**Kick-off: portable pH meter**

Water-treatment crews, fish farmers and teaching laboratories want a handheld pH meter that brings its own refillable combination electrode and works on a wet riverbank as well as on a bench. We plan 20,000 a year. Factory cost should stay under €45, electrode included.

**It must**
- read pH 0 to 14 in steps of 0.01, on a display area of at least 40 × 60 mm;
- give six functions a key each, besides power, at no more than 4 N for wet or gloved fingers;
- weigh at most 400 g complete, and be no wider than 70 mm where it is held while measuring;
- fit a bag pocket of 260 × 110 × 45 mm with its electrode on board (cable excluded);
- let left- and right-handed users take the electrode out with one hand;
- stand unattended on a bench with its face tilted 15 to 30°;
- take 15 N downward on the parked electrode, and 15 N at the free end of whatever props the meter up;
- meet IP65 with nothing plugged in, at 0 to 40 °C, with no loose parts to lose;
- run 16 hours on a charge.

**The electrode** has a 12 mm shaft with at least 100 mm free, for the stands and storage bottles customers own. It must read in 20 mm of sample, be topped up with 3 mol/L KCl from a dropper, and survive a 15 N sideways knock at its tip. Dips last minutes and end in a rinse.

**Connections:** BNC to IEC 61169-8 for the electrode, a 3.5 mm jack for a temperature probe, micro-USB B for charging.

**Resources:** we assemble, fill and calibrate in-house and have a small machine shop. Outside we have the trade's usual suppliers: castings, circuit boards, turned parts, plastics, extrusions, glassware, sheet metal, rubber, cable assemblies, printing and cut films.

# The design

**What 0.01 pH asks of a wet instrument**

At 25 °C a glass electrode gives 59.16 mV per pH, so one display step is 0.59 mV. Seven units from neutral the signal is 414 mV. I assume a glass resistance of about 100 MΩ. For leakage to cost less than one step, the input must exceed 100 MΩ × 414 / 0.59 = 7 × 10¹⁰ Ω, and I aim for 10¹². A damp film across a socket or the board would ruin that, so the seals protect the reading as well as the electronics. The BNC socket is PTFE insulated, and a soldered nickel silver can, 22 × 18 × 3.2 mm, covers the input amplifier.

**Where the electrode rides**

The electrode is 181 mm long up to its cable exit, with a 14 mm square handle. End to end with the case it breaks the 260 mm limit. Behind a 35 mm deep case it makes at least 35 + 14 = 49 mm, and the pocket allows 45. So it hangs beside the case, where there is width to spare.

A holder carries it. Its T-rail drops into a slot in the case's side, and a sprung bead clicks into a dimple. Both sides have a slot and a dimple, so a left-handed user moves the holder across. The electrode drops in from above until its handle meets a shelf, and a spring finger clicks over a bead on the handle. A finger rest, 10 mm wide, stands out 6 mm from the holder's firm cheek, so that the hand that draws the handle up also pushes the meter down.

The case has a 77 mm head for the display and a 62 mm grip for the hand. Display glass 52 mm wide leaves room beside it for the frame and screw bosses, and shows 48 × 71.5 mm.

The case skin is about 44,000 mm². In 2.5 mm ABS that is some 115 g; in 1.5 mm cast aluminium, 178 g. Aluminium would take the 320 g meter to about 380 g, still within the limit, but it needs machining and paint. Cost decides for moulded ABS.

**Keeping water out of a long, thin box**

I expect the front shell to bow about 0.3 mm between its six screws. A flat 1 mm gasket squeezed 28% has only 0.28 mm to give back, so it would open. I use a tall one: 2.5 mm of soft silicone in a 1.8 mm gap. That is 28% at the screws and (2.5 − 2.1) / 2.5 = 16% between them. The screw holes in the front shell are blind, and an O-ring lies where each pair of bosses meets.

The three sockets stand in the top, 22 mm apart, which leaves 6 mm between a 14 mm BNC plug and the next socket's cap. One long cover would bare all three whenever the electrode is connected in the rain, so each socket has its own. The silicone cover grips the socket's flange, snaps under its studs or rim, and hangs on a strap moulded with it. The strap's barbed stud plugs a hole in the case's back, so no cover gets lost.

The keys are silicone too. Each mat has a raised lip that the front shell squeezes against the board. A 0.4 mm sloping web carries each key, and a plunger presses a 1 N tactile switch. I estimate about 3 N in all.

**Standing on a bench**

The rear feet and a prop near the top are about 150 mm apart. A fixed wedge for even 15° would be 150 × tan 15° = 40 mm high, on top of a 35 mm case. The prop must fold. The stand is a 64 mm leg in a recess in the back. Opened to 93°, its end is 59 mm behind the feet and 155 mm above their lower edge, which tilts the meter about 21°. Its arms run on past the pivots as 7.8 mm tails that stop in two pockets. With 15 N across the leg's end, the tails share 15 × 64 / 7.8 = 123 N. The two arms, each 10 × 4.4 mm, see 15 × 64 / 2 / 32 = 15 MPa at the pivots, well below ABS's yield of about 40 MPa.

**The electrode**

An all-glass body is the classic choice, but cost and knocks speak against glass on the outside. I buy a 7.5 mm bulb blown on its double-walled stem and put it in a moulded polycarbonate tube, 12 mm outside. Four prongs reach 1.45 mm past the bulb, and a ring 3.5 mm high joins their ends. A prong on its own would yield from about 7 N, and thicker ones would crowd the bulb in a 12 mm shaft. The ring hands a 15 N knock to the prongs on either side, which take it edgewise: 15 / 2 × 9.4 / 2.7 = 26 MPa. The ring itself sees about 40 MPa; polycarbonate yields at about 60. The tube holds the KCl between two silicone seals. A porous ceramic junction in the lower seal starts 10 mm above the tip, so 20 mm of sample wets it. The 3.5 mm fill hole is 121 mm up. A silicone strap on the handle plugs it, and its flap stays open during a measurement so that air can follow the KCl.

**Making 20,000 a year**

Shells, holder, stand, handle, display frame and tube are injection moulded. The front shell pulls straight. The rear shell needs one slide from the top for the socket holes and T-slots, and one from each side for a pivot hole and a dimple. The tube's mould opens through the fill hole and two of the windows between the prongs; two side slides form the other two. Covers, mats, gasket, seals and strap are compression moulded, with undercuts small enough to strip. Window and tapes are die-cut; the can and the electrode's shield sleeve are stamped. I buy the display, backlight, contact strips, switches, sockets, cell, silver wires, junction, screws, O-rings and feet.

**Order of assembly**

The sockets go into the rear shell first, while a flat ring spanner can still reach their nuts. Then come the covers and the taped-in cell. The front shell takes window, keymats, display, frame, contact strips, board and gasket. O-rings go into the pillars, and six screws from behind close the case. Feet, stand and holder follow.

For the electrode, the sleeve goes into the stem, then the inner wire, lower seal, tube, and reference wire with its seal. Epoxy shuts the top. The handle, already threaded on the cable, slides down after soldering. The strap is buttoned in, and a second pour buries the joints before the collar closes the top.

**Check against the brief**

- pH 0 to 14 in steps of 0.01: to be tested, in damp air too.
- Display: met, 48 × 71.5 mm for at least 40 × 60. Six keys and power: met. Key force: to be tested, about 3 N expected. Each key travels 0.55 mm before it meets its switch.
- Mass: met, 320 g of the 400 allowed. Grip: met, 62 mm of at most 70.
- Bag pocket: met, 229 × 95.6 × 37.2 mm over collar, strap and feet, in 260 × 110 × 45.
- One-handed release on either side: to be tested. I expect the clip to let go at up to 4.5 N. That is less than the holder's own click, about 9 N, but more than the meter's weight of 3.1 N, so a finger on the holder's rest must push against the pull. On its stand the meter slides from about 1.2 N, so there the finger must push with at least 4.5 − 1.2 = 3.3 N. On the left side the holder is turned round, and its rest faces the back. The finger's preload is only about 0.1 mm, so some electrodes will sit slightly slack. Softening the finger won't do: with a friction of 0.4 the meter slides off on its stand from about 0.4 × 3.1 = 1.2 N, too little for a clip that must also hold in a bag. The one-handed pull has to be tried on both sides, and whether the electrode stays put in a bag has to be tested too.
- Tilt: met, about 21°, between 15 and 30°. With the electrode parked I estimate that the meter tips sideways at about 12°.
- 15 N on leg and parked electrode: to be tested, since the pocket walls and shelf are not calculated. Those sums come before release.
- IP65 at 0 to 40 °C: to be tested after heat cycles. Once the ABS has crept, I estimate 12% gasket squeeze between screws, and 4% if the gasket is also 0.2 mm low. That is too little to rely on, so a closer gasket height or a stiffer front shell has to be worked out. No loose parts: missed. The covers and the fill plug are tethered, but the holder comes free when it changes sides. A cord must tie it to the case, long enough for either slot and fixed without another hole through the wall; its anchor, and a run that stays clear of the stand and the covers, have to be worked out.
- 16 hours: to be tested. 1.2 Ah × 3.7 V / 0.15 W gives about 30 hours before losses.
- Shaft: met, 12 mm with 117 mm free below the strap, where 100 are asked. Sample depth: met, as bulb and junction are both wet in 20 mm. Dropper filling: met, through the 3.5 mm hole.
- 15 N knock at the tip: missed. By my sums the ringed prongs hold, which has to be tested, but the glass behind them doesn't. The tube bends, and the stem, about as stiff and potted at its top, takes about half of 15 × 126 = 1,890 N·mm. On its section modulus of 9 mm³ that is some 105 MPa, and I trust glass to about 50. Either a top joint that lets the stem tilt or a stiffer tube has to be worked out. With a tilting stem the tube carries the whole knock: 15 × 121 / 108 = 17 MPa, and about three times that at the edge of the fill hole. That is close to yield, so the tube needs more wall there or a smaller load from the joint's design.
- Connections: met, with a BNC socket to IEC 61169-8, a 3.5 mm jack and micro-USB B.
- €45: not costed. Parts and assembly, electrode included, must be priced first. ABS shells, the moulded tube, the bought bulb and one-piece covers serve it.

Other trade-offs remain. The electrode's seals are squeezed only about 14 to 16%. Whether they still hold the KCl with the widest tube and thinnest stem is open, and their tolerances have to be settled. Polycarbonate suits short dips in strong alkali, not soaking. The display frame and the board's bosses both seat hard, so their heights need close control. The case screws lie in narrow wells, and the shield sleeve has no lead-in for automatic assembly.

I have yet to draw the relief for the glass stem and the holder's cord into the model that follows. Each answers a must of the brief, so I won't release it without both, nor before the gasket's squeeze and the tube's strength at the fill hole are settled.

design.py (build123d, millimetres) builds the pieces and their assembly, and ends with product, the parts list, where each made piece names the folder of its shop programs. Its other words: bodies: what moves as one, the first standing still; joins: how the copies of a body hold; joints: a tree, each at 0 in the pose drawn; after: joints that move first; holds_by: the pair that keeps a setting, or hand, or load; stops: copies that meet at the end of a range; followers: pushed along until they touch; cables: drawn only; order: each copy with the way it comes from, and how far; show: about six seconds of the product at work; stands: false if it is held, hung or bolted down; comes_out: pulls right out; along: threaded on before the wire is fixed; beside: lies by the product; in_place: wound, tied or threaded where it sits; limbs: a latch, tab or flap that bends as part of its piece; yearly: how many are made in a year; spec: the ratings, loads, sizes and flows of such a product; harnesses: wires and cables with their ends, holds and runs, cut to length; fills: oil, gas, sand, potting or vacuum in a vessel, not drawn. Part 1 of 2:

FILE: design.py
"""Portable pH/mV meter, with its combination electrode parked in a side holder."""
import functools
import math

from build123d import *


# Case. x across, y from the window (0) to the back, z up.
HEAD, GRIP = 38.5, 31  # half widths
FOOT, TOP = 1, 201.3
NECK_LOW, NECK_HIGH, RAMP_LOW, RAMP_HIGH = 88.5, 104.5, 76, 112
SPLIT, DEPTH = 8.5, 35
WALL, DRAFT = 2.5, 1
# y, and how far the outline stands in at the head, the grip, the top and the foot
FRONT_ROWS = [(SPLIT, 0, 0, 0, 0), (7.7, 0.05, 0.05, 0.05, 0.05), (3.6, 0.2, 3.3, 0.2, 2.9), (-0.5, 4.4, 6.5, 3, 5.7)]
REAR_ROWS = [(SPLIT, 0, 0, 0, 0), (16, 0.25, 0.9, 0, 0.9), (22, 0.6, 2.3, 0, 2.2), (27, 1.7, 4.6, 0, 4.4),
             (31, 4, 8, 0, 7.5), (33.5, 6.8, 11.4, 0, 10.5), (DEPTH, 10, 15, 0, 13.5)]
HEAD_FLOOR, GRIP_FLOOR = 3.2, 5  # inside of the front shell
LIP_OUT, LIP_IN, LIP_END = 2.6, 3.6, 11  # the front shell's tongue
REBATE, REBATE_DEEP, GROOVE_DEEP, GASKET_H = 1, 1.2, 0.6, 2.5  # the gasket is squeezed 28% at the screws and 16% where the shell bows between them
GASKET_BEVEL = 0.3  # its inner face leans off the tongue, so that its whole edge lands in the rebate
PIPS, PIP_H = 20, 0.85  # they wedge the gasket in its groove, against the tongue
CASE_SCREWS = [(s * x, z) for x, z in ((30.7, 185), (28, 105), (18, 13.5)) for s in (1, -1)]
PILOT_END, BOSS_END, CASE_SEAT = 4, 11.5, 14.5  # where the screw holes end, the bosses meet and the heads bear
RING_SEAT = 0.62  # an O-ring seals where each pair of bosses meets, squeezed 22%
FEET, FOOT_D, FOOT_H = [(s * 11, 22) for s in (1, -1)], 8, 2.2
FLANK = 40  # the slope of every detent bead

# Display
WINDOW_W, WINDOW_LOW, WINDOW_HIGH, WINDOW_R, WINDOW_T, TAPE_T = 66.4, 109.2, 197.5, (1, 5.5), 1, 0.2
VIEW_W, VIEW_H, VIEW_Z = 48, 71.5, 152.75
TAPE_VIEW = (VIEW_W + 0.6, VIEW_H + 0.6, 1.3)
GLASS_W, GLASS_H, PLATE, LEDGE = 52, 82.5, 1.4, 3.2
STRIP_L, STRIP_W, STRIP_H = 50, 2, 5.8  # squeezed 15%
STRIP_Z = (GLASS_H - LEDGE) / 2 + 0.3
FRAME_WALL, SHELF = 1.2, 1.3
FRAME_W, FRAME_H = GLASS_W + 0.4 + 2 * FRAME_WALL, GLASS_H + 0.4 + 2 * FRAME_WALL
LIGHT_T, LIGHT_H = 2.1, 74
LIGHT_PINS = [(21, 125), (21, 127.5)]

# Keys
RIM_Y, FIELD_Y, FIELD_W, FIELD_TOP = 2, 2.8, 46.6, 93.7
KEY_SIZE, POWER_SIZE = (15.8, 8.4, 2.5), (13.6, 13.6, 4.5)  # width, height, corner radius
KEY_X, KEY_PITCH, KEY_Z, POWER_Z, KEY_TOP = 11.5, 10.5, 75.8, 35.2, 0.7
KEYS = [(s * KEY_X, k * KEY_PITCH) for k in (1, 0, -1) for s in (-1, 1)]
MAT_SIZE, POWER_MAT_SIZE, MAT_T = (47, 37.6), (22, 22), 1.2
MAT_LIP_IN, MAT_LIP_H, MAT_SQUEEZE = 1.5, 1.2, 0.6  # a sealing lip round each mat
KEY_TRAVEL, PLUNGER_D = 0.8, 2.2  # the soft plunger is hardly wider than the button that it presses
WEB_T, WEB_H = 0.4, 1  # at 45 degrees; in 30 Shore A, web and switch together take under 3 N
SWITCHES = [*((x, KEY_Z + z) for x, z in KEYS), (0, POWER_Z)]
SWITCH_W, SWITCH_H, SWITCH_TRAVEL, BUTTON_D, SWITCH_SPAN, SWITCH_ROWS = 5.1, 1.5, 0.25, 2, 6.5, 3.75  # tactile switch TS-1187A

# Board and cell
BOARD_Y, BOARD_T = 9.5, 1.6
BOARD_HALF = [(24.3, 17.5), (24.3, 109), (34, 109), (34, 181), (27.3, 181), (27.3, 196)]
BOARD_SCREWS = [(s * x, z) for x, z in ((31, 174), (19.5, 99), (19.5, 52), (10, 21)) for s in (1, -1)]
BOARD_RIBS, BOARD_RIB_X, BOARD_RIB_T = [KEY_Z + k * (MAT_SIZE[1] / 2 - MAT_LIP_IN) for k in (-1, 0, 1)], 14, 1.3
CHARGE_LIGHT = (0, POWER_Z - 4.4)
VENTS, VENT_D = [(5.5, 67), (4, 30)], 1  # the air under each keymat passes through the board into the case
PH_PLUG, SMA_LEGS = (15, 105.5), 5.08  # right-angle SMA jack
TEMPERATURE_PLUG, CHARGING_PLUG, CELL_PLUG = (3, 122), (-23, 122), (-9.5, 44)
CAN_W, CAN_L, CAN_H, CAN_T, CAN_R, CAN_RELIEF, CAN_Z = 22, 18, 3.2, 0.2, 0.2, 0.5, 90
CAN_FOOT, CAN_GAP = 4, 0.5  # the can stands on four feet, clear of the tracks
CELL_W, CELL_L, CELL_T, CELL_X, CELL_Z, FOAM_T = 34, 51.5, 6, -6.5, 141, 1

# Sockets, each under a silicone cover of its own; the covers of the two measuring sockets rise into fluted caps
SOCKET_Y, SOCKET_PITCH = 20.6, 22
SOCKET_X = (SOCKET_PITCH, 0, -SOCKET_PITCH)  # pH, temperature, charging
SOCKETS = [Pos(x, SOCKET_Y, TOP) for x in SOCKET_X]
NECK_D, NECK_FLAT, FLANGE_D, FLANGE_H, BARREL_D = 9.5, 4, 13, 3.5, 9.6  # 3/8-32 panel sockets
COVER_END, COVER_D, COVER_H, COVER_R, SEAM = 32, 20, 8.4, 8.5, 0.4
CAP_D, CAP_H, FLUTES = 17.3, 14.8, 8
COVER_GRIP, COVER_ROOF, COVER_OPEN = 0.3, 1.6, 150
HIGH_CATCH, LOW_CATCH = 8.5, 5.4  # where the studs or the rim begin that a cover snaps under
TETHER_W, TETHER_T, TETHER_R, TETHER_HIGH, TETHER_Y = 8, 1.2, 3.6, 6.4, DEPTH - SOCKET_Y  # a strap runs from each cover down the case's back
ANCHOR_D, ANCHOR_LOW = 2.6, 7  # the hole that the strap's barbed stud is pulled through and plugs, squeezed 19%
TETHER_LOW, TETHER_LEAN = -ANCHOR_LOW - TETHER_W / 2, 5

# Stand. Its arms run on past the pivots as tails, which swing into two pockets and stop on their lower walls.
PIVOT_Y, PIVOT_Z, PIVOT_D, PIVOT_L, STAND_OPEN = 31.9, 172, 4.2, 2, 93
STAND_W, STAND_L, STAND_T, STAND_BAR = 46, 64, 4.4, 10
ARM_L, TAIL, TAIL_BEAD = STAND_L - 2 * STAND_BAR, 7.8, 0.95  # a bead on each tail clicks into one groove when folded, another when open
BAY_Y, BAY_LOW, BAY_HIGH, BAY_W = 29.6, 100, PIVOT_Z, STAND_W + 0.5
TAIL_OPEN = PIVOT_Z + TAIL * math.cos(math.radians(STAND_OPEN))
POCKET_W, POCKET_LOW, POCKET_R = STAND_BAR + 4, TAIL_OPEN - STAND_T / 2, TAIL + STAND_T / 2 + 0.3
CELL_FLOOR = BAY_Y - WALL

# Holder
PROBE_X, PROBE_Y, PROBE_Z = 47.5, 16, 48  # the tip of the parked electrode
HOLDER_TOP, HOLDER_LOW, HOLDER_REACH, HOLDER_W, LEDGE_LOW = 200, 157.5, 4.6, 17.8, 170
HOLDER_BACK = HEAD + 0.1 - PROBE_X
CHEEK_LEAN = 3  # of the cheeks' free edges, along which the mould shuts
SEAT_D, SEAT_LOW = 12.4, 167  # electrode 12 hole
SLOT_LOW, SLOT_MOUTH, SLOT_Y, SLOT_BACK, SLOT_LIP, SLOT_W, SLOT_NECK = 176, 196, 17.5, 35, 36.6, 8, 3.4  # T-slot
CLICKS = [Pos(s * 38.2, SLOT_Y, 160) * Rot(0, 90 * s, 0) for s in (1, -1)]  # where the holder's spring tongue clicks into the case
TONGUE_W, CLICK_DEEP = 7, 0.8
CLIP_Z, CLIP_LOW, CLIP_X, CLIP_HOLE = 194, 178.5, -3, 2.7  # a spring finger in the rear cheek, whose hole takes the handle's bead
REST_X, REST_W, REST_OUT = -1.5, 10, 6  # a finger rest on the front cheek

# Electrode, with z up from its tip
SHAFT_D, SHAFT_L = 12, 138  # electrode 12
SEAL_L, LOW_SEAL, HIGH_SEAL, ARCH_H = 4.5, 12.5, 126, 11.4  # squeezed, a seal is 5.4 long
PRONGS, FILL_Z, FILL_D = 4, 121.3, 3.5
GUARD_H = 3.5  # the ring that joins the prongs' ends
STEM_D, STEM_WALL, STEM_HIGH, BULB_D, BULB_Z = 5.5, 0.5, 140, 7.5, 5.2
CORE_D, CORE_HIGH = 3, 148  # the stem's inner tube
SLEEVE_D, SLEEVE_T, SLEEVE_LOW, SLEEVE_L, SLEEVE_ARC = 4.4, 0.1, 17, 126, 345
DOT_D, DOT_PITCH, DOT_COLUMNS, DOT_ROWS = 0.9, 3, 6, 34
WIRE_D, WIRE_TOP = 0.6, 152
INNER_LOW, REFERENCE_LOW, REFERENCE_TOP = 4, 19, 142
REFERENCE_R, REFERENCE_ANGLE = 3.8, 30
JUNCTION_D, JUNCTION_L, JUNCTION_LOW = 1.2, 8, 10
HANDLE_W, HANDLE_LOW, HANDLE_HIGH, HANDLE_ROOF = 14, 125.5, 177, 174
RIB_W, RIB_OUT, STRAP_W, STRAP_BACK, STRAP_OUT = 8.4, 9, 6, 7.3, 9.6
STRAP_LOW, STRAP_HINGE, STRAP_HIGH = 117.3, 144.3, 172
STRAP_STUDS = (151, 166)
STRAP_SEAM, FLAP_OPEN = 0.3, 35  # the open flap rests by two ears on the rim of its channel
LEDGE_Z = PROBE_Z + HANDLE_LOW  # the holder's shelf, on which the handle rests
COLLAR_D, COLLAR_H, COLLAR_NECK, CABLE_D = 6.6, 4, 5, 3

UP, DOWN = (Align.CENTER, Align.CENTER, Align.MIN), (Align.CENTER, Align.CENTER, Align.MAX)


def facing(y):
    """A sketch plane at depth y that looks to the front."""
    return Plane.XZ.offset(-y)


def backing(y):
    """A sketch plane at depth y that looks to the back."""
    return Plane(origin=(0, y, 0), x_dir=(-1, 0, 0), z_dir=(0, 1, 0))


def front(y, x=0, z=0):
    return facing(y).location * Pos(x, z)


def back(y, x=0, z=0):
    return backing(y).location * Pos(-x, z)


def turned(profile):
    """A half section (r, z) turned about z."""
    with BuildPart() as part:
        with BuildSketch(Plane.XZ):
            Polygon(*profile, align=None)
        revolve(axis=Axis.Z)
    return part.part


def bead(height):
    """A detent bead on a short root, with its tip at the origin, pointing to +z."""
    r = 0.5 + height / math.tan(math.radians(FLANK))
    return turned([(0, 0), (0.5, 0), (r, -height), (r, -height - 1), (0, -height - 1)])


def outline(y, head, grip=None, top=None, foot=None):
    """The case's outline at depth y, drawn in by so much."""
    grip, top, foot = (head if v is None else v for v in (grip, top, foot))
    a, b, low = HEAD - head, GRIP - grip, FOOT - 0.7 + foot
    right = [(b, low + b / 10), (b, NECK_LOW + 0.22 * grip), (a, NECK_HIGH + 0.22 * head), (a, TOP - top)]
    radii = [11 - 0.45 * grip, 14, 16, 7 - 0.45 * top]
    with BuildSketch(facing(y)) as sketch:
        with BuildLine():
            FilletPolyline((0, low), *right, *((-x, z) for x, z in right[::-1]), radius=[5 * b, *radii, *radii[::-1]], close=True)
        make_face()
    return sketch.sketch.face()


def band(y, outer, inner, height):
    """A ring that follows the outline, from depth y backward."""
    return Solid.extrude(Face(outline(y, outer).outer_wire(), [outline(y, inner).outer_wire()]), (0, height, 0))


@functools.cache
def rear_body(wall=0):
    """The rear shell's outside, or its room behind a wall."""
    shrink, keep = (DEPTH - SPLIT - wall) / (DEPTH - SPLIT), 1 - 0.06 * wall
    rows = [(SPLIT + (y - SPLIT) * shrink, wall + keep * head, wall + keep * grip, wall + (y - SPLIT) * wall / 250, wall + keep * foot)
            for y, head, grip, _, foot in REAR_ROWS]
    return Solid.make_loft([outline(*row).outer_wire() for row in rows])


def key_field(y, spread):
    half, low = FIELD_W / 2 + 0.7 * spread, 6.2 - 0.6 * spread
    high = FIELD_TOP + 1.7 * spread
    with BuildSketch(facing(y)) as sketch:
        with BuildLine():
            FilletPolyline((0, low), (half, low + half / 10), (half, high), (-half, high), (-half, low + half / 10), radius=[120, 8, 6, 6, 8], close=True)
        make_face()
    return sketch.sketch.face()


def window_shape(grow=0):
    with BuildSketch() as sketch:
        with Locations((0, WINDOW_LOW - grow)):
            Rectangle(WINDOW_W + 2 * grow, WINDOW_HIGH - WINDOW_LOW + 2 * grow, align=(Align.CENTER, Align.MIN))
        for end in (0, -1):
            fillet(sketch.vertices().group_by(Axis.Y)[end], WINDOW_R[end] + grow)
    return sketch.sketch


def rounded(size, grow=0):
    """A key's width, height and corner radius, grown all round."""
    return size[0] + 2 * grow, size[1] + 2 * grow, size[2] + grow


def mat_ring(size, width):
    """A band along a keymat's sealing lip."""
    middle = (size[0] - 2 * MAT_LIP_IN, size[1] - 2 * MAT_LIP_IN, 2.4)
    with BuildSketch() as sketch:
        RectangleRounded(*rounded(middle, width / 2))
        RectangleRounded(*rounded(middle, -width / 2), mode=Mode.SUBTRACT)
    return sketch.sketch


def make_front_shell():
    with BuildPart() as shell:
        loft([outline(*row) for row in FRONT_ROWS], ruled=True)
        with BuildSketch(Plane.YZ):  # the face falls from the head to the grip
            with BuildLine():
                Polyline((0, RAMP_HIGH), (0, TOP + 1), (-1, TOP + 1), (-1, -2), (RIM_Y, -2), (RIM_Y, RAMP_LOW))
                Spline((RIM_Y, RAMP_LOW), (0, RAMP_HIGH), tangents=((0, 1), (0, 1)))
            make_face()
        extrude(amount=HEAD + 1, both=True, mode=Mode.SUBTRACT)
        edges = [edge for face in shell.faces() if face.normal_at().Y < -0.98 for edge in face.edges()]
        fillet([edge for edge in edges if edges.count(edge) == 1], 1.5)
        loft([key_field(FIELD_Y, 0), key_field(-0.2, 3)], ruled=True, mode=Mode.SUBTRACT)
        add(band(SPLIT, LIP_OUT, LIP_IN + 1, LIP_END - SPLIT))
        add(band(SPLIT - GROOVE_DEEP, REBATE, LIP_OUT, GROOVE_DEEP), mode=Mode.SUBTRACT)
        with BuildPart(mode=Mode.SUBTRACT) as room:  # the room inside
            loft([outline(LIP_END, LIP_IN - 0.05), outline(SPLIT - 1, LIP_IN), outline(HEAD_FLOOR, LIP_IN + 0.2, 6, LIP_IN + 0.2, 5.6)], ruled=True)
            fillet(room.faces().sort_by(Axis.Y)[0].edges(), 1.1)
            with BuildSketch(Plane.YZ):
                Polygon((0, 0), (GRIP_FLOOR, 0), (GRIP_FLOOR, FIELD_TOP + 1), (HEAD_FLOOR - 1, FIELD_TOP + 8), (0, FIELD_TOP + 8), align=None)
            extrude(amount=HEAD, both=True, mode=Mode.SUBTRACT)
        # window recess, view and key holes
        with BuildSketch(facing(WINDOW_T + TAPE_T)):
            add(window_shape(0.25))
        extrude(amount=2, mode=Mode.SUBTRACT)
        with BuildSketch(backing(0)):
            with Locations((0, VIEW_Z)):
                RectangleRounded(VIEW_W, VIEW_H, 1)
            with Locations([(x, KEY_Z + z) for x, z in KEYS]):
                RectangleRounded(*rounded(KEY_SIZE, 0.3))
            with Locations((0, POWER_Z)):
                RectangleRounded(*rounded(POWER_SIZE, 0.3))
        extrude(amount=GRIP_FLOOR + 1, mode=Mode.SUBTRACT)
        # ribs that squeeze the keymats' lips, and ribs that place the LCD frame
        for z, size in ((KEY_Z, MAT_SIZE), (POWER_Z, POWER_MAT_SIZE)):
            with BuildSketch(backing(GRIP_FLOOR)):
                with Locations((0, z)):
                    add(mat_ring(size, 1.4))
            extrude(amount=BOARD_Y - MAT_T - MAT_LIP_H + MAT_SQUEEZE - GRIP_FLOOR, taper=DRAFT)
        with BuildSketch(backing(HEAD_FLOOR)):
            with Locations((0, VIEW_Z)):
                with GridLocations(FRAME_W + 1.6, 0, 2, 1):
                    Rectangle(1.2, 30)
                with Locations((0, -FRAME_H / 2 - 0.8)):
                    Rectangle(30, 1.2)
                with Locations([(s * 15, FRAME_H / 2 + 0.2) for s in (1, -1)]):
                    Rectangle(1.2, 3, align=(Align.CENTER, Align.MIN))
        extrude(amount=2)
        # screw bosses
        for places, end, d, pilot in ((CASE_SCREWS, BOSS_END, 6, 2.1), (BOARD_SCREWS, BOARD_Y, 4.4, 1.8)):
            with Locations([front(end, x, z) for x, z in places]):
                Cone(d / 2, d / 2 + 0.1, end - HEAD_FLOOR + 0.1, align=UP)
                Cone(pilot / 2 + 0.03, pilot / 2 - 0.04, end - PILOT_END, align=UP, mode=Mode.SUBTRACT)
    return shell.part


def tee(z, play=0):
    """The T-slot's section at height z; it widens upward, for the mould."""
    grow = (z - SLOT_LOW) * math.tan(math.radians(0.6)) - play
    neck, wide = SLOT_NECK / 2 + grow, SLOT_W / 2 + grow
    half = [(HEAD + 1, neck), (SLOT_LIP + grow, neck), (SLOT_LIP + grow, wide), (SLOT_BACK - grow, wide)]
    return Face(Wire.make_polygon([(x, SLOT_Y + y, z) for x, y in half] + [(x, SLOT_Y - y, z) for x, y in half[::-1]]))


def t_slots():
    slot = Solid.make_loft([tee(z).outer_wire() for z in (SLOT_LOW, TOP + 1)], ruled=True)
    slot += Pos(SLOT_LIP - 1, SLOT_Y - SLOT_W / 2 - 0.35, SLOT_MOUTH) * Solid.make_box(4, SLOT_W + 0.7, TOP - SLOT_MOUTH + 1)  # the lips end below the round corner
    return [slot, slot.mirror(Plane.YZ)]


def d_hole(play=0.1):
    """The panel hole of a 3/8-32 socket, with the flat that keeps it from turning."""
    with BuildSketch() as sketch:
        Circle(NECK_D / 2 + play)
        with Locations((0, NECK_FLAT + play + 1)):
            Rectangle(NECK_D, 2, mode=Mode.SUBTRACT)
    return sketch.sketch


def top_holes():
    """Through the rear shell's top, for the sockets."""
    with BuildPart() as holes:
        with BuildSketch(*SOCKETS):
            add(d_hole())
        extrude(amount=WALL + 0.5, both=True)
    return holes.part


def anchor_holes():
    """Through the rear shell's back, for the covers' straps."""
    return [back(DEPTH - WALL, x, TOP - ANCHOR_LOW) * rod(ANCHOR_D, WALL) for x in SOCKET_X]


def pivot_holes():
    """From the stand's bay out through the back's flanks, in solid wall."""
    hole = turned([(0, 0), (PIVOT_D / 2, 0), (PIVOT_D / 2 + 0.35, HEAD), (0, HEAD)])
    return [Pos(s * BAY_W / 2, PIVOT_Y, PIVOT_Z) * Rot(0, 90 * s, 0) * hole for s in (1, -1)]


def tail_pockets(wall=0):
    """The two pockets for the stand's tails, or their outsides."""
    with BuildPart() as pockets:
        with BuildSketch(backing(PIVOT_Y - POCKET_R - wall)):
            with Locations([(s * (BAY_W - POCKET_W) / 2, POCKET_LOW - wall) for s in (1, -1)]):
                RectangleRounded(POCKET_W + 2 * wall, PIVOT_Z + POCKET_R - POCKET_LOW + 2 * wall, 1.3 + wall, align=(Align.CENTER, Align.MIN))
        extrude(amount=DEPTH + 1 - PIVOT_Y + POCKET_R + wall, taper=-0.6)
        fillet(pockets.edges().group_by(Axis.Y)[0], WALL / 2 + wall)
    return pockets.part


def tail_grooves():
    """In each pocket's outer wall, a groove for the bead of the folded stand and one for that of the open stand."""
    with BuildPart() as grooves:
        with BuildSketch(Plane.YZ.offset(STAND_W / 2 + TAIL_BEAD)):
            for y, z in ((PIVOT_Y, PIVOT_Z + TAIL), (PIVOT_Y - TAIL - 0.5, TAIL_OPEN)):
                SlotCenterPoint((DEPTH, z), (y, z), 1)
        extrude(amount=-TAIL_BEAD, taper=FLANK - 90)
        mirror(about=Plane.YZ)
    return grooves.part


def make_rear_shell():
    with BuildPart() as shell:
        add(rear_body())
        with BuildSketch(Plane.YZ):  # round the top edge
            with Locations((DEPTH - 1, TOP - 1)):
                Rectangle(4, 4)
            with Locations((DEPTH - 3.1, TOP - 3.1)):
                Circle(3.2, mode=Mode.SUBTRACT)
        extrude(amount=HEAD, both=True, mode=Mode.SUBTRACT)
        with BuildSketch(backing(SPLIT)):  # rest under the foot
            with Locations((0, 1.5)):
                RectangleRounded(12, 3, 1)
        extrude(amount=13, taper=3)
        with BuildPart(mode=Mode.SUBTRACT):  # the room inside
            add(rear_body(WALL))
            with BuildSketch(backing(CELL_FLOOR)):  # behind the stand's bay and its pivots
                with Locations((0, (BAY_LOW + PIVOT_Z + 2) / 2)):
                    RectangleRounded(BAY_W + 2 * WALL, PIVOT_Z - BAY_LOW + 6.4, 3)
                with Locations((0, PIVOT_Z)):
                    Rectangle(2 * HEAD, PIVOT_D + 4)
            extrude(amount=DEPTH - CELL_FLOOR, taper=-DRAFT, mode=Mode.SUBTRACT)
            add(tail_pockets(2), mode=Mode.SUBTRACT)
            with BuildSketch(backing(BOARD_Y + BOARD_T)):  # ribs that back the board against the keymat's lip
                with Locations([(s * (BOARD_RIB_X + HEAD) / 2, z) for z in BOARD_RIBS for s in (1, -1)]):
                    Rectangle(HEAD - BOARD_RIB_X, BOARD_RIB_T)
                with Locations((0, POWER_Z + 4)):
                    Rectangle(BOARD_RIB_T, 12)
            extrude(amount=DEPTH - BOARD_Y, taper=-0.55, mode=Mode.SUBTRACT)
            with BuildSketch(backing(BOSS_END)):  # behind the T-slots
                with Locations([(s * (SLOT_BACK + 1.2), (SLOT_LOW + TOP) / 2 - 1) for s in (1, -1)]):
                    RectangleRounded(6, TOP - SLOT_LOW + 2, 1)
            extrude(amount=DEPTH - BOSS_END, taper=-0.6, mode=Mode.SUBTRACT)
            with Locations([back(BOSS_END, x, z) for x, z in CASE_SCREWS]):  # screw pillars
                Cone(4, 4.3, DEPTH - BOSS_END, align=UP, mode=Mode.SUBTRACT)
        for inset, deep in ((REBATE, REBATE_DEEP), (LIP_OUT - 0.2, LIP_END - SPLIT + 0.3)):  # room for the gasket and the tongue
            add(band(SPLIT, inset, LIP_IN + 0.5, deep), mode=Mode.SUBTRACT)
        with BuildSketch(facing(CELL_FLOOR)):  # ribs beside the cell
            with Locations((CELL_X, CELL_Z)):
                with GridLocations(CELL_W + 2.6, 0, 2, 1):
                    Rectangle(1.4, 36)
        extrude(amount=4, taper=DRAFT)
        with BuildSketch(backing(BOARD_Y + BOARD_T)):  # ribs that back the board against the upper contact strip
            with Locations([(s * SOCKET_PITCH / 2, VIEW_Z + STRIP_Z - STRIP_W) for s in (1, -1)]):
                Rectangle(BOARD_RIB_T, TOP - WALL / 2 - VIEW_Z - STRIP_Z + STRIP_W, align=(Align.CENTER, Align.MIN))
        extrude(amount=DEPTH - WALL / 1.2 - BOARD_Y - BOARD_T, taper=-0.55)
        # screw wells, and an O-ring's seat in the end of each pillar
        with Locations([back(0, x, z) for x, z in CASE_SCREWS]):
            add(turned([(0, BOSS_END), (2.4, BOSS_END), (2.4, BOSS_END + RING_SEAT), (1.4, BOSS_END + RING_SEAT), (1.4, CASE_SEAT),
                        (2.6, CASE_SEAT), (2.85, DEPTH + 1), (0, DEPTH + 1)]), mode=Mode.SUBTRACT)
        # the stand's bay, pockets, grooves and pivot holes
        with BuildSketch(backing(BAY_Y)):
            with Locations((0, (BAY_LOW + BAY_HIGH) / 2)):
                Rectangle(BAY_W, BAY_HIGH - BAY_LOW)
        extrude(amount=DEPTH - BAY_Y + 1, taper=-0.6, mode=Mode.SUBTRACT)
        for room in (tail_pockets(), tail_grooves(), pivot_holes()):
            add(room, mode=Mode.SUBTRACT)
        # a T-slot and a dimple at each side
        with Locations([click * Rot(180, 0, 0) * Pos(0, 0, CLICK_DEEP + 0.05) for click in CLICKS]):
            add(bead(CLICK_DEEP + 0.3), mode=Mode.SUBTRACT)
        add(t_slots(), mode=Mode.SUBTRACT)
        add([top_holes(), *anchor_holes()], mode=Mode.SUBTRACT)
    return shell.part


def make_case_gasket():
    with BuildPart() as gasket:
        add(band(0, LIP_OUT - 1.05, LIP_OUT, GASKET_H))
        loft([outline(PIP_H, LIP_OUT), outline(GASKET_H, LIP_OUT - GASKET_BEVEL)], ruled=True, mode=Mode.SUBTRACT)
        rim = outline(0, REBATE + 0.6).outer_wire()
        with Locations([rim @ ((k + 0.5) / PIPS) for k in range(PIPS)]):
            Cylinder(0.75, PIP_H, rotation=(-90, 0, 0), align=UP)
    return gasket.part


def make_window():
    with BuildPart() as window:
        with BuildSketch():
            add(window_shape())
        extrude(amount=WINDOW_T)
    return window.part


def make_window_tape():
    with BuildPart() as tape:
        with BuildSketch():
            add(window_shape())
            with Locations((0, VIEW_Z)):
                RectangleRounded(*TAPE_VIEW, mode=Mode.SUBTRACT)
        extrude(amount=TAPE_T)
    return tape.part


def make_lcd():
    """Two plates; the front one carries the contacts on a ledge at each end. It is read from +z."""
    with BuildPart() as lcd:
        Box(GLASS_W, GLASS_H, PLATE, align=DOWN)
        Box(GLASS_W, GLASS_H - 2 * LEDGE, 2 * PLATE, align=DOWN)
    return lcd.part


def make_lcd_frame():
    height = BOARD_Y - HEAD_FLOOR
    with BuildPart() as frame:
        with BuildSketch(Plane.XY.offset(-2 * PLATE - SHELF / 2)):
            RectangleRounded(FRAME_W, FRAME_H, 1)
        plan = frame.pending_faces[0]
        extrude(amount=2 * PLATE + SHELF / 2, taper=0.6)
        extrude(plan, amount=-(height - 2 * PLATE - SHELF / 2), taper=0.6)
        with BuildSketch(Plane.XY.offset(-2 * PLATE - 0.3)):  # the strips press the glass forward, off the shelf
            Rectangle(GLASS_W + 0.4, GLASS_H + 0.4)
        extrude(amount=height, taper=-0.6, mode=Mode.SUBTRACT)
        with Locations((0, 0, -2 * PLATE - SHELF)):
            Box(GLASS_W + 0.4, LIGHT_H + 0.4, height, align=DOWN, mode=Mode.SUBTRACT)
        Box(VIEW_W + 0.6, VIEW_H + 0.6, 2 * height, mode=Mode.SUBTRACT)
        with GridLocations(0, 2 * STRIP_Z, 1, 2):
            Box(STRIP_L + 0.4, STRIP_W + 0.4, 2 * height, mode=Mode.SUBTRACT)
    return frame.part


def make_contact_strip():
    with BuildPart() as strip:
        Box(STRIP_L, STRIP_W, STRIP_H)
    return strip.part


def make_backlight():
    with BuildPart() as light:
        Box(GLASS_W, LIGHT_H, LIGHT_T, align=DOWN)
        with Locations([(x, z - VIEW_Z, -LIGHT_T) for x, z in LIGHT_PINS]):
            Cylinder(0.3, 3, align=DOWN)
    return light.part


def keymat(size, key, places):
    """A mat that lies on z = 0, with keys on thin sloping webs; a plunger under each key presses its switch."""
    shoulder, height, web = MAT_T + WEB_H, BOARD_Y - KEY_TOP, WEB_T * math.sqrt(2)
    with BuildPart() as one:
        with BuildSketch(Plane.XY.offset(MAT_T)):
            RectangleRounded(*rounded(key, WEB_H))
        with BuildSketch(Plane.XY.offset(shoulder)):
            RectangleRounded(*key)
        loft()
        extrude(one.faces().sort_by(Axis.Z)[-1], height - shoulder)
        fillet(one.edges().group_by(Axis.Z)[-1], 0.8)
    with BuildPart() as hollow:
        for z, grow in ((0, WEB_H - web), (MAT_T, WEB_H - web), (shoulder, -web)):
            with BuildSketch(Plane.XY.offset(z)):
                RectangleRounded(*rounded(key, grow))
        loft(ruled=True)
        with Locations((0, 0, SWITCH_H - SWITCH_TRAVEL + KEY_TRAVEL)):
            Cylinder(PLUNGER_D / 2, shoulder, align=UP, mode=Mode.SUBTRACT)
    with BuildPart() as mat:
        with BuildSketch():
            RectangleRounded(*size, 3.5)
        extrude(amount=MAT_T)
        with BuildSketch(Plane.XY.offset(MAT_T)):
            add(mat_ring(size, 1.2))
        extrude(amount=MAT_LIP_H, taper=14)
        with Locations(places):
            add(one.part)
            add(hollow.part, mode=Mode.SUBTRACT)
        for x, y in places[1:]:  # air channels from key to key
            top = y == places[0][1]
            with Locations((0, y) if top else (x, y + KEY_PITCH / 2)):
                Box(2 * KEY_X - key[0] if top else 2, 2, 0.4, align=UP, mode=Mode.SUBTRACT)
    return mat.part


def make_keymat():
    return keymat(MAT_SIZE, KEY_SIZE, KEYS)


def make_power_key():
    with BuildPart() as key:
        add(keymat(POWER_MAT_SIZE, POWER_SIZE, [(0, 0)]))
        with Locations((CHARGE_LIGHT[0], CHARGE_LIGHT[1] - POWER_Z)):  # the charge light glows through a skin of 1 mm
            Cone(1.4, 1.2, BOARD_Y - KEY_TOP - 1, align=UP, mode=Mode.SUBTRACT)
    return key.part


def make_key_switch():  # the board's face is z = 0
    with BuildPart() as switch:
        Box(SWITCH_W, SWITCH_W, 0.8, align=UP)
        chamfer(switch.edges().filter_by(Axis.Z), 1.2)
        Cylinder(1.85, SWITCH_H - SWITCH_TRAVEL, align=UP)
        with GridLocations(0, SWITCH_ROWS, 1, 2):
            Box(SWITCH_SPAN, 0.5, 0.2, align=UP)
        with Locations((0, 0, SWITCH_H)):
            Hole(BUTTON_D / 2 + 0.05, 0.8 + SWITCH_TRAVEL)
    return switch.part


def make_switch_button():
    with BuildPart() as button:
        with Locations((0, 0, SWITCH_H)):
            Cylinder(BUTTON_D / 2, 0.8, align=DOWN)
    return button.part


def make_board():  # seen from the back, so its x is the product's -x
    with BuildPart() as board:
        with BuildSketch():
            with BuildLine():
                FilletPolyline(*BOARD_HALF, *((-x, z) for x, z in BOARD_HALF[::-1]), radius=1, close=True)
            make_face()
            with Locations(BOARD_SCREWS):
                Circle(1.2, mode=Mode.SUBTRACT)
            with Locations([(-x, z) for x, z in VENTS]):
                Circle(VENT_D / 2, mode=Mode.SUBTRACT)
            with Locations([(-x, z) for x, z in LIGHT_PINS]):
                Circle(0.45, mode=Mode.SUBTRACT)
            with Locations((-PH_PLUG[0], PH_PLUG[1])):
                Circle(0.75, mode=Mode.SUBTRACT)
                with GridLocations(SMA_LEGS, SMA_LEGS, 2, 2):
                    Circle(0.75, mode=Mode.SUBTRACT)
        extrude(amount=BOARD_T)
    return board.part


def make_input_shield():
    """A folded can over the amplifier, with its lid on z = 0 and four walls rising from it."""
    bend = CAN_R + CAN_T
    with BuildPart() as can:
        for plane, span, length in ((Plane.XZ, CAN_W, CAN_L), (Plane.YZ, CAN_L, CAN_W)):
            with BuildSketch(plane) as section:
                Rectangle(span, CAN_H, align=(Align.CENTER, Align.MIN))
                fillet(section.vertices().group_by(Axis.Y)[0], bend)
                with Locations((0, CAN_T)):
                    RectangleRounded(span - 2 * CAN_T, 2 * CAN_H, CAN_R, align=(Align.CENTER, Align.MIN), mode=Mode.SUBTRACT)
            extrude(amount=length / 2 - bend - CAN_RELIEF, both=True)
        with Locations((0, 0, CAN_H)):
            with GridLocations(CAN_W + CAN_FOOT, CAN_L + CAN_FOOT, 2, 2):
                Box(CAN_W, CAN_L, 2 * CAN_GAP, mode=Mode.SUBTRACT)
    return can.part


def make_cell():  # lithium polymer pouch 603450, its protection board at -y
    with BuildPart() as cell:
        with Locations((0, 2.25, CELL_T / 2)):
            Box(CELL_W, CELL_L - 4.5, CELL_T)
        fillet(cell.edges().filter_by(Axis.Y), 0.3 * CELL_T)
        with Locations((0, 2.25 - CELL_L / 2, CELL_T / 2)):
            Box(CELL_W - 1.5, 4.5, 3.6)
    return cell.part


FOAM_SIZE = (28, 42, 2)


def make_cell_tape():
    with BuildPart() as tape:
        with BuildSketch():
            RectangleRounded(*FOAM_SIZE)
        extrude(amount=FOAM_T)
    return tape.part


def fluted_cap():
    with BuildPart() as cap:
        Cone(CAP_D / 2, CAP_D / 2 - 0.15, CAP_H, align=UP)
        fillet(cap.edges().sort_by(Axis.Z)[-1], 1.2)
        with PolarLocations(CAP_D / 2 + 3, FLUTES, 180 / FLUTES):
            add(turned([(0, 2), (2.9, 2), (3.3, 3.5), (3.5, CAP_H + 1), (0, CAP_H + 1)]), mode=Mode.SUBTRACT)
    return cap.part


def tether_profile():
    """A cover's strap as seen from behind: it narrows toward its bend."""
    with BuildPart() as profile:
        with BuildSketch(backing(0)) as view:
            with Locations((0, TETHER_LOW)):
                Trapezoid(TETHER_W, COVER_H - TETHER_LOW, 90 - TETHER_LEAN, align=(Align.CENTER, Align.MIN))
            fillet(view.vertices().group_by(Axis.Y)[0], 3)
        extrude(amount=DEPTH)
    return profile.part


def tether():
    """The strap on which a cover folds back, with its barbed stud."""
    shank, root, under = ANCHOR_D / 2 + 0.3, COVER_D / 2 - 1, TETHER_HIGH - TETHER_T
    with BuildPart() as strap:
        with BuildSketch(Plane.YZ):
            with BuildLine():
                FilletPolyline((root, TETHER_HIGH), (TETHER_Y + TETHER_T, TETHER_HIGH), (TETHER_Y + TETHER_T, TETHER_LOW), (TETHER_Y, TETHER_LOW), (TETHER_Y, under), (root, under),
                               radius=[0, TETHER_R, 0, 0, TETHER_R - TETHER_T, 0], close=True)
            make_face()
        extrude(amount=TETHER_W / 2, both=True)
        add(tether_profile(), mode=Mode.INTERSECT)
        with Locations(front(TETHER_Y, 0, -ANCHOR_LOW)):
            add(turned([(0, 0), (shank, 0), (shank, WALL), (shank + 0.5, WALL), (shank - 0.7, WALL + 2), (0, WALL + 2)]))
    return strap.part


def cover_bore(catch, depth):
    """It seals on a socket's flange; two lugs snap under the barrel's studs or rim."""
    r, lug = FLANGE_D / 2 - COVER_GRIP, BARREL_D / 2 - 0.1
    with BuildPart() as bore:
        add(turned([(0, 0), (r + 0.5, 0), (r, 0.5), (r, depth), (0, depth)]))
        with BuildSketch(Plane.XZ):
            Polygon((r + 0.1, catch), (lug, catch - 0.2), (lug, catch - 0.8), (r + 0.1, FLANGE_H), align=None)
            mirror(about=Plane.YZ)
        extrude(amount=r, both=True, mode=Mode.SUBTRACT)
    return bore.part


def cover(x, catch, capped):
    """One of the three sections of the top, about the axis of the socket at x."""
    with BuildPart() as section:
        with BuildSketch(Pos(-x, 0)):
            RectangleRounded(2 * COVER_END, COVER_D, COVER_R)
        extrude(amount=COVER_H, taper=DRAFT)
        fillet(section.faces().sort_by(Axis.Z)[-1].edges(), 1)
        Box(SOCKET_PITCH - SEAM, 2 * COVER_D, 3 * COVER_H, mode=Mode.INTERSECT)
        if capped:
            add(Pos(0, 0, COVER_H) * fluted_cap())
        add(tether())
        add(cover_bore(catch, COVER_H + capped * CAP_H - COVER_ROOF), mode=Mode.SUBTRACT)
    return section.part


def make_ph_cover():
    return cover(SOCKET_X[0], HIGH_CATCH, capped=True)


def make_temperature_cover():
    return cover(SOCKET_X[1], HIGH_CATCH, capped=True)


def make_charging_cover():
    return cover(SOCKET_X[2], LOW_CATCH, capped=False)


NECK_L, TAG_L, BNC_MOUTH = 6.5, 2.5, 13.7


def socket_body():
    """Flange, O-ring groove, threaded neck and solder tags of a sealed panel socket; the panel's face is z = 0."""
    with BuildPart() as body:
        Cylinder(FLANGE_D / 2, FLANGE_H, align=UP)
        chamfer(body.edges().sort_by(Axis.Z)[-1], 0.4)
        Cylinder(NECK_D / 2 + 1.3, 1.6, mode=Mode.SUBTRACT)
        Cylinder(NECK_D / 2, 1, align=UP)
        with BuildSketch():
            add(d_hole(0))
        extrude(amount=-NECK_L)
        with Locations([(x, 0, -NECK_L) for x in (-1.5, 1.5)]):
            Cylinder(0.6, TAG_L, align=DOWN)
    return body.part


def make_bnc_socket():  # IEC 61169-8: barrel 9.6, bore 8.4, two studs
    with BuildPart() as socket:
        add(socket_body())
        Cylinder(BARREL_D / 2, BNC_MOUTH, align=UP)
        with Locations((0, 0, BNC_MOUTH - 4.2)):
            Cylinder(1, 11, rotation=(0, 90, 0))
        with BuildSketch(Plane.XY.offset(BNC_MOUTH)):
            Circle(4.2)
        extrude(amount=-8.4, mode=Mode.SUBTRACT)
        with BuildSketch(Plane.XY.offset(BNC_MOUTH - 8.4)):
            Circle(2.35)
            Circle(0.65, mode=Mode.SUBTRACT)
        extrude(amount=5)
    return socket.part


def rimmed_barrel(catch):
    """A socket's barrel, with a rim 1 mm high for its cover."""
    r = BARREL_D / 2
    return turned([(0, 0), (r, 0), (r, catch), (r + 0.5, catch), (r + 0.5, catch + 0.5), (r, catch + 1), (0, catch + 1)])


def make_temperature_socket():  # takes a 3.5 mm jack plug
    with BuildPart() as socket:
        add(socket_body())
        add(rimmed_barrel(HIGH_CATCH))
        with Locations((0, 0, HIGH_CATCH + 1)):
            Hole(1.8, 14.5)
    return socket.part


def make_charging_socket():  # micro-USB B, 6.9 x 1.85
    with BuildPart() as socket:
        add(socket_body())
        add(rimmed_barrel(LOW_CATCH))
        with BuildSketch(Plane.XY.offset(LOW_CATCH + 1)):
            Trapezoid(6.9, 1.85, 70)
        extrude(amount=-5, mode=Mode.SUBTRACT)
    return socket.part


def make_socket_nut():  # a flat ring spanner reaches it through the shell's open front, before its lead is soldered
    with BuildPart() as nut:
        with BuildSketch():
            RegularPolygon(5.5, 6, major_radius=False)
            Circle(NECK_D / 2, mode=Mode.SUBTRACT)
        extrude(amount=-2.4)
    return nut.part


def make_foot():
    with BuildPart() as foot:
        Cone(0.42 * FOOT_D, FOOT_D / 2, FOOT_H, align=DOWN)
    return foot.part


def make_stand():  # about its pivot
    with BuildPart() as stand:
        with BuildSketch(Plane.YZ) as side:
            with Locations((0, TAIL)):
                Rectangle(STAND_T, STAND_L + TAIL, align=(Align.CENTER, Align.MAX))
                Circle(STAND_T / 2)
            fillet(side.vertices().group_by(Axis.Y)[0], 1.3)
        extrude(amount=STAND_W / 2, both=True)
        fillet(stand.faces().filter_by(Axis.X).edges(), 1.2)
        with BuildSketch(Plane.XZ):
            RectangleRounded(STAND_W - 2 * STAND_BAR, 2 * ARM_L, 4)
        extrude(amount=STAND_T, both=True, mode=Mode.SUBTRACT)
        with Locations([Pos(s * STAND_W / 2, 0) * Rot(0, 90 * s, 0) for s in (1, -1)]):  # pivots with a lead-in; the arms are pinched together to fit them
            pin = PIVOT_D / 2 - 0.1
            add(turned([(0, -1), (pin, -1), (pin, 0.7), (pin - 0.35, PIVOT_L), (0, PIVOT_L)]))
        with Locations([Pos(s * (STAND_W / 2 + TAIL_BEAD), 0, TAIL) * Rot(0, 90 * s, 0) for s in (1, -1)]):
            add(bead(TAIL_BEAD))
        with Locations((0, -STAND_T / 2, -STAND_L)):  # nail notch
            Box(14, STAND_T, 8, mode=Mode.SUBTRACT)
    return stand.part


def holder_pocket():
    """The handle's room, with a lead-in at its mouth and a cone down into the seat."""
    with BuildPart() as pocket:
        for z, taper in ((LEDGE_Z, -0.55), (HOLDER_TOP - 1.5, -30)):
            with BuildSketch(Plane.XY.offset(z)):
                RectangleRounded(HANDLE_W + 0.3, HANDLE_W + 0.3, 3.5)
            extrude(amount=HOLDER_TOP - z + 1, taper=taper)
        with Locations((0, 0, LEDGE_Z)):
            Cone(SEAT_D / 2, HANDLE_W / 2 + 0.1, 1.3, align=DOWN)
    return pocket.part


def holder_profile():
    """The holder as seen from the front."""
    reach = HOLDER_REACH + (HOLDER_TOP - LEDGE_Z) * math.tan(math.radians(CHEEK_LEAN))
    with BuildPart() as profile:
        with BuildSketch(Plane.XZ):
            with BuildLine():
                FilletPolyline((HOLDER_BACK - 1, HOLDER_TOP + 0.1), (reach, HOLDER_TOP + 0.1), (HOLDER_REACH, LEDGE_Z - 0.5), (HOLDER_BACK + 2.4, HOLDER_LOW + 0.5),
                               (HOLDER_BACK - 1, HOLDER_LOW + 0.5), radius=[0, 4, 2, 2, 0], close=True)
            make_face()
        extrude(amount=HOLDER_W, both=True)
    return profile.part


def finger_openings():
    """The slit that frees the rear cheek's finger, and the finger's hole."""
    with BuildPart() as openings:
        with BuildSketch(facing(HOLDER_W / 2 + 1)):
            Polygon((CLIP_X, CLIP_LOW), (CLIP_X + 0.25, HOLDER_TOP + 1), (CLIP_X - 1.45, HOLDER_TOP + 1), (CLIP_X - 1.2, CLIP_LOW), align=None)
            with Locations((0, CLIP_Z)):
                Circle(CLIP_HOLE / 2)
        extrude(amount=3.5)
    return openings.part


def make_holder():
    """A channel round the electrode's axis, with a shelf and a spring finger for the handle, and a T-rail at its back."""
    with BuildPart() as holder:
        with BuildSketch(Plane.XY.offset(HOLDER_TOP)) as plan:
            with Locations((HOLDER_BACK, 0)):
                Rectangle(HANDLE_W + 4, HOLDER_W, align=(Align.MIN, Align.CENTER))
            fillet(plan.vertices().group_by(Axis.X)[0], 2)
            fillet(plan.vertices().group_by(Axis.X)[-1], 5.5)
        extrude(amount=HOLDER_LOW - HOLDER_TOP, taper=0.55)
        add(holder_profile(), mode=Mode.INTERSECT)
        with BuildSketch(Plane.YZ):
            with Locations((0, HOLDER_LOW + 0.5)):
                RectangleRounded(HOLDER_W - 0.2, 100, 6, align=(Align.CENTER, Align.MIN))
            with Locations((0, LEDGE_Z - 4)):
                Rectangle(HOLDER_W + 1, 100, align=(Align.CENTER, Align.MIN))
        extrude(amount=HOLDER_W, both=True, mode=Mode.INTERSECT)
        with BuildSketch(Plane.YZ.offset(REST_X)) as rest:  # a finger pushes the meter down here while the hand draws the handle up
            root, tip = 0.8 - HOLDER_W / 2, -HOLDER_W / 2 - REST_OUT
            Polygon((root, HOLDER_TOP), (tip, HOLDER_TOP), (tip, HOLDER_TOP - 1.8), (root, HOLDER_TOP - 2.5), align=None)
            fillet(rest.vertices().group_by(Axis.X)[0], 0.6)
        extrude(amount=REST_W / 2, both=True)
        add([holder_pocket(), finger_openings()], mode=Mode.SUBTRACT)
        with BuildSketch(Plane.XY.offset(LEDGE_Z)):
            Circle(SEAT_D / 2)
        extrude(amount=HOLDER_LOW - LEDGE_Z, taper=-0.55, mode=Mode.SUBTRACT)
        with BuildSketch(Plane.XY.offset(SEAT_LOW)):  # cored out below the shelf
            RectangleRounded(SEAT_D + 0.3, HANDLE_W, 2.5)
        extrude(amount=HOLDER_LOW - LEDGE_Z, taper=-0.55, mode=Mode.SUBTRACT)
        with BuildSketch(facing(SLOT_Y - PROBE_Y)):  # the tongue is thinned to 1.5 and has room to bend toward the shaft
            Polygon((HOLDER_BACK + 1.85, LEDGE_LOW), (HOLDER_BACK + 1.72, HOLDER_LOW), (0, HOLDER_LOW), (0, LEDGE_LOW), align=None)
        extrude(amount=TONGUE_W / 2 + 0.6, both=True, mode=Mode.SUBTRACT)
        with Locations((-PROBE_X, -PROBE_Y)):
            add(Solid.make_loft([tee(z, 0.1).outer_wire() for z in (SLOT_LOW, HOLDER_TOP)]))
            add(CLICKS[0] * Rot(180, 0, 0) * Pos(0, 0, CLICK_DEEP) * bead(CLICK_DEEP + 0.15))
        with BuildSketch(Plane.YZ):  # two slits free the tongue
            with Locations([(SLOT_Y - PROBE_Y + s * (TONGUE_W + 1.2) / 2, LEDGE_LOW) for s in (1, -1)]):
                Trapezoid(1.6, 20, 89.4, align=(Align.CENTER, Align.MAX))
        extrude(amount=HOLDER_BACK, mode=Mode.SUBTRACT)
    return holder.part


WAIST = 71  # where the two cores of the tube's mould meet
TUBE_BORE = [(5, 0), (4.84, LOW_SEAL + SEAL_L), (4.7, LOW_SEAL + SEAL_L), (4.2, WAIST), (4.7, HIGH_SEAL), (4.86, HIGH_SEAL), (4.98, SHAFT_L)]


def make_outer_tube():
    with BuildPart() as tube:
        add(turned([(SHAFT_D / 2, SHAFT_L), (SHAFT_D / 2, 1), (SHAFT_D / 2 - 0.5, 0), *TUBE_BORE]))
        for k in range(PRONGS):  # windows between the guard prongs, above their ring; two of them face the way the mould opens, as the fill hole does
            with BuildSketch(Plane.YZ.rotated((0, 0, k * 360 / PRONGS))) as arch:
                with Locations((0, GUARD_H)):
                    Trapezoid(5.3, ARCH_H - GUARD_H, 86, align=(Align.CENTER, Align.MIN))
                fillet(arch.vertices(), 2)
            extrude(amount=SHAFT_D, mode=Mode.SUBTRACT)
        with Locations(Plane.YZ.offset(SHAFT_D / 2) * Pos(0, FILL_Z)):
            Hole(FILL_D / 2, 3)
    return tube.part


def tube_seal(hole):
    """A plug between tube and stem, with a hole for the junction or the reference wire."""
    with BuildPart() as seal:
        with BuildSketch():
            Circle(5.1)
            Circle(STEM_D / 2 - 0.15, mode=Mode.SUBTRACT)
            with Locations((REFERENCE_R, 0)):
                Circle(hole / 2, mode=Mode.SUBTRACT)
        extrude(amount=SEAL_L)
    return seal.part


def make_lower_seal():
    return tube_seal(JUNCTION_D - 0.25)


def make_upper_seal():
    return tube_seal(WIRE_D - 0.1)


def make_stem_plug():  # shuts the inner tube round the wire; its head lies on z = 0
    hole, shank = WIRE_D / 2 - 0.05, CORE_D / 2 - STEM_WALL + 0.1
    return turned([(hole, 1), (CORE_D / 2, 1), (CORE_D / 2, 0), (shank, 0), (shank, -2.5), (shank - 0.25, -3), (hole, -3)])


def make_bulb():
    """A thin membrane of pH glass, blown on a double-walled stem: fill and wire lie in the inner tube, the shield in the dry room round it."""
    with BuildPart() as bulb:
        for d, neck, mode in ((BULB_D, STEM_D, Mode.ADD), (BULB_D - 0.4, STEM_D - 2 * STEM_WALL, Mode.SUBTRACT)):
            with Locations((0, 0, BULB_Z)):
                Sphere(d / 2, mode=mode)
                Cylinder(neck / 2, STEM_HIGH - BULB_Z, align=UP, mode=mode)
        bore, wall = CORE_D / 2 - STEM_WALL, (STEM_D - STEM_WALL) / 2  # the inner tube and its fused ring seal
        add(turned([(wall, LOW_SEAL + 2), (wall, SLEEVE_LOW), (CORE_D / 2, SLEEVE_LOW), (CORE_D / 2, CORE_HIGH), (bore, CORE_HIGH), (bore, SLEEVE_LOW - 1)]))
    return bulb.part


def rod(d, length):
    with BuildPart() as part:
        Cylinder(d / 2, length, align=UP)
    return part.part


def make_inner_wire():  # both Ag/AgCl half-cells come chlorided up to their seals, and bare above for soldering
    return rod(WIRE_D, WIRE_TOP - INNER_LOW)


def make_reference_wire():
    return rod(WIRE_D, REFERENCE_TOP - REFERENCE_LOW)


def make_junction():  # a porous frit through which the KCl seeps
    return rod(JUNCTION_D, JUNCTION_L)


DOTS = [((c + 0.5) * SLEEVE_ARC / DOT_COLUMNS, (r + 1 + c % 2 / 2) * DOT_PITCH) for c in range(DOT_COLUMNS) for r in range(DOT_ROWS)]  # angle, height


def make_shield_sleeve():
    """Perforated foil, rolled to line the stem."""
    with BuildPart() as sleeve:
        with BuildSketch(Plane.XZ):
            with Locations((SLEEVE_D / 2, 0)):
                Rectangle(SLEEVE_T, SLEEVE_L, align=(Align.MAX, Align.MIN))
        revolve(axis=Axis.Z, revolution_arc=SLEEVE_ARC)
        with Locations([Rot(0, 0, angle) * Pos(SLEEVE_D / 2, 0, z) * Rot(0, 90, 0) for angle, z in DOTS]):
            Cylinder(DOT_D / 2, 1, mode=Mode.SUBTRACT)
    return sleeve.part


def make_potting():
    low = HIGH_SEAL + SEAL_L
    with BuildPart() as potting:
        add(turned([(STEM_D / 2, low), (4.91, low), (4.98, SHAFT_L), (STEM_D / 2, SHAFT_L)]))
        with Locations((REFERENCE_R, 0, SHAFT_L)):
            Hole(WIRE_D / 2)
    return potting.part


HANDLE_BORE = [(0, HANDLE_LOW), (SHAFT_D / 2 + 0.17, HANDLE_LOW), (SHAFT_D / 2 + 0.05, SHAFT_L), (5.2, SHAFT_L), (4.85, HANDLE_ROOF - 3), (3.4, HANDLE_ROOF),
               (COLLAR_NECK / 2, HANDLE_ROOF), (COLLAR_NECK / 2, HANDLE_HIGH), (0, HANDLE_HIGH)]

def make_handle():
    half = HANDLE_W / 2
    with BuildPart() as handle:
        with BuildSketch(Plane.XY.offset(HANDLE_LOW)):
            with BuildLine():
                FilletPolyline((0, -half), (half, 0.12 - half), (half, half - 0.12), (0, half), (-half, half - 0.12), (-half, 0.12 - half), radius=[0, 3.4, 3.4, 0, 3.4, 3.4], close=True)
            make_face()
        extrude(amount=HANDLE_HIGH - HANDLE_LOW)
        with BuildSketch(Plane.XZ):  # the dome
            with BuildLine():
                Polyline((COLLAR_D / 2 + 0.3, HANDLE_HIGH), (0, HANDLE_HIGH), (0, HANDLE_LOW), (8.6, HANDLE_LOW), (8.6, HANDLE_HIGH - 7.5))
                TangentArc((8.6, HANDLE_HIGH - 7.5), (COLLAR_D / 2 + 0.3, HANDLE_HIGH), tangent=(0, 1))
            make_face()
        revolve(axis=Axis.Z, mode=Mode.INTERSECT)
        for x, width, top, mode in ((4, RIB_W, STRAP_HIGH + 1.3, Mode.ADD), (STRAP_BACK, STRAP_W + 0.2, STRAP_HIGH + 0.1, Mode.SUBTRACT)):  # rib, and the strap's channel
            low = HANDLE_LOW - (mode == Mode.SUBTRACT)
            with BuildSketch(Plane.YZ.offset(x)) as side:
                with Locations((0, low)):
                    Rectangle(width, top - low, align=(Align.CENTER, Align.MIN))
                fillet(side.vertices().group_by(Axis.Y)[-1], width / 2 - 0.5)
            extrude(amount=RIB_OUT - x, mode=mode)
        add(turned(HANDLE_BORE), mode=Mode.SUBTRACT)
        with Locations([Plane.YZ.offset(STRAP_BACK) * Pos(0, z) for z in STRAP_STUDS]):
            Hole(1.25, 4)
        for side, height in ((back(half + 1.15, 0, CLIP_Z - PROBE_Z), 1.25), (front(-half - 0.35, 0, CLIP_Z - PROBE_Z), 0.45)):
            add(side * bead(height))  # one bead clicks into the holder's finger, the other bears on its front cheek
    return handle.part


def strap_notch():
    """It thins the strap to a hinge, from the side that opens."""
    with BuildPart() as notch:
        with BuildSketch(Plane.XZ):
            with Locations((STRAP_BACK, STRAP_HINGE)):
                Circle(1.2)
        extrude(amount=STRAP_W / 2, both=True)
        split(bisect_by=Plane.YZ.offset(STRAP_BACK))
    return notch.part
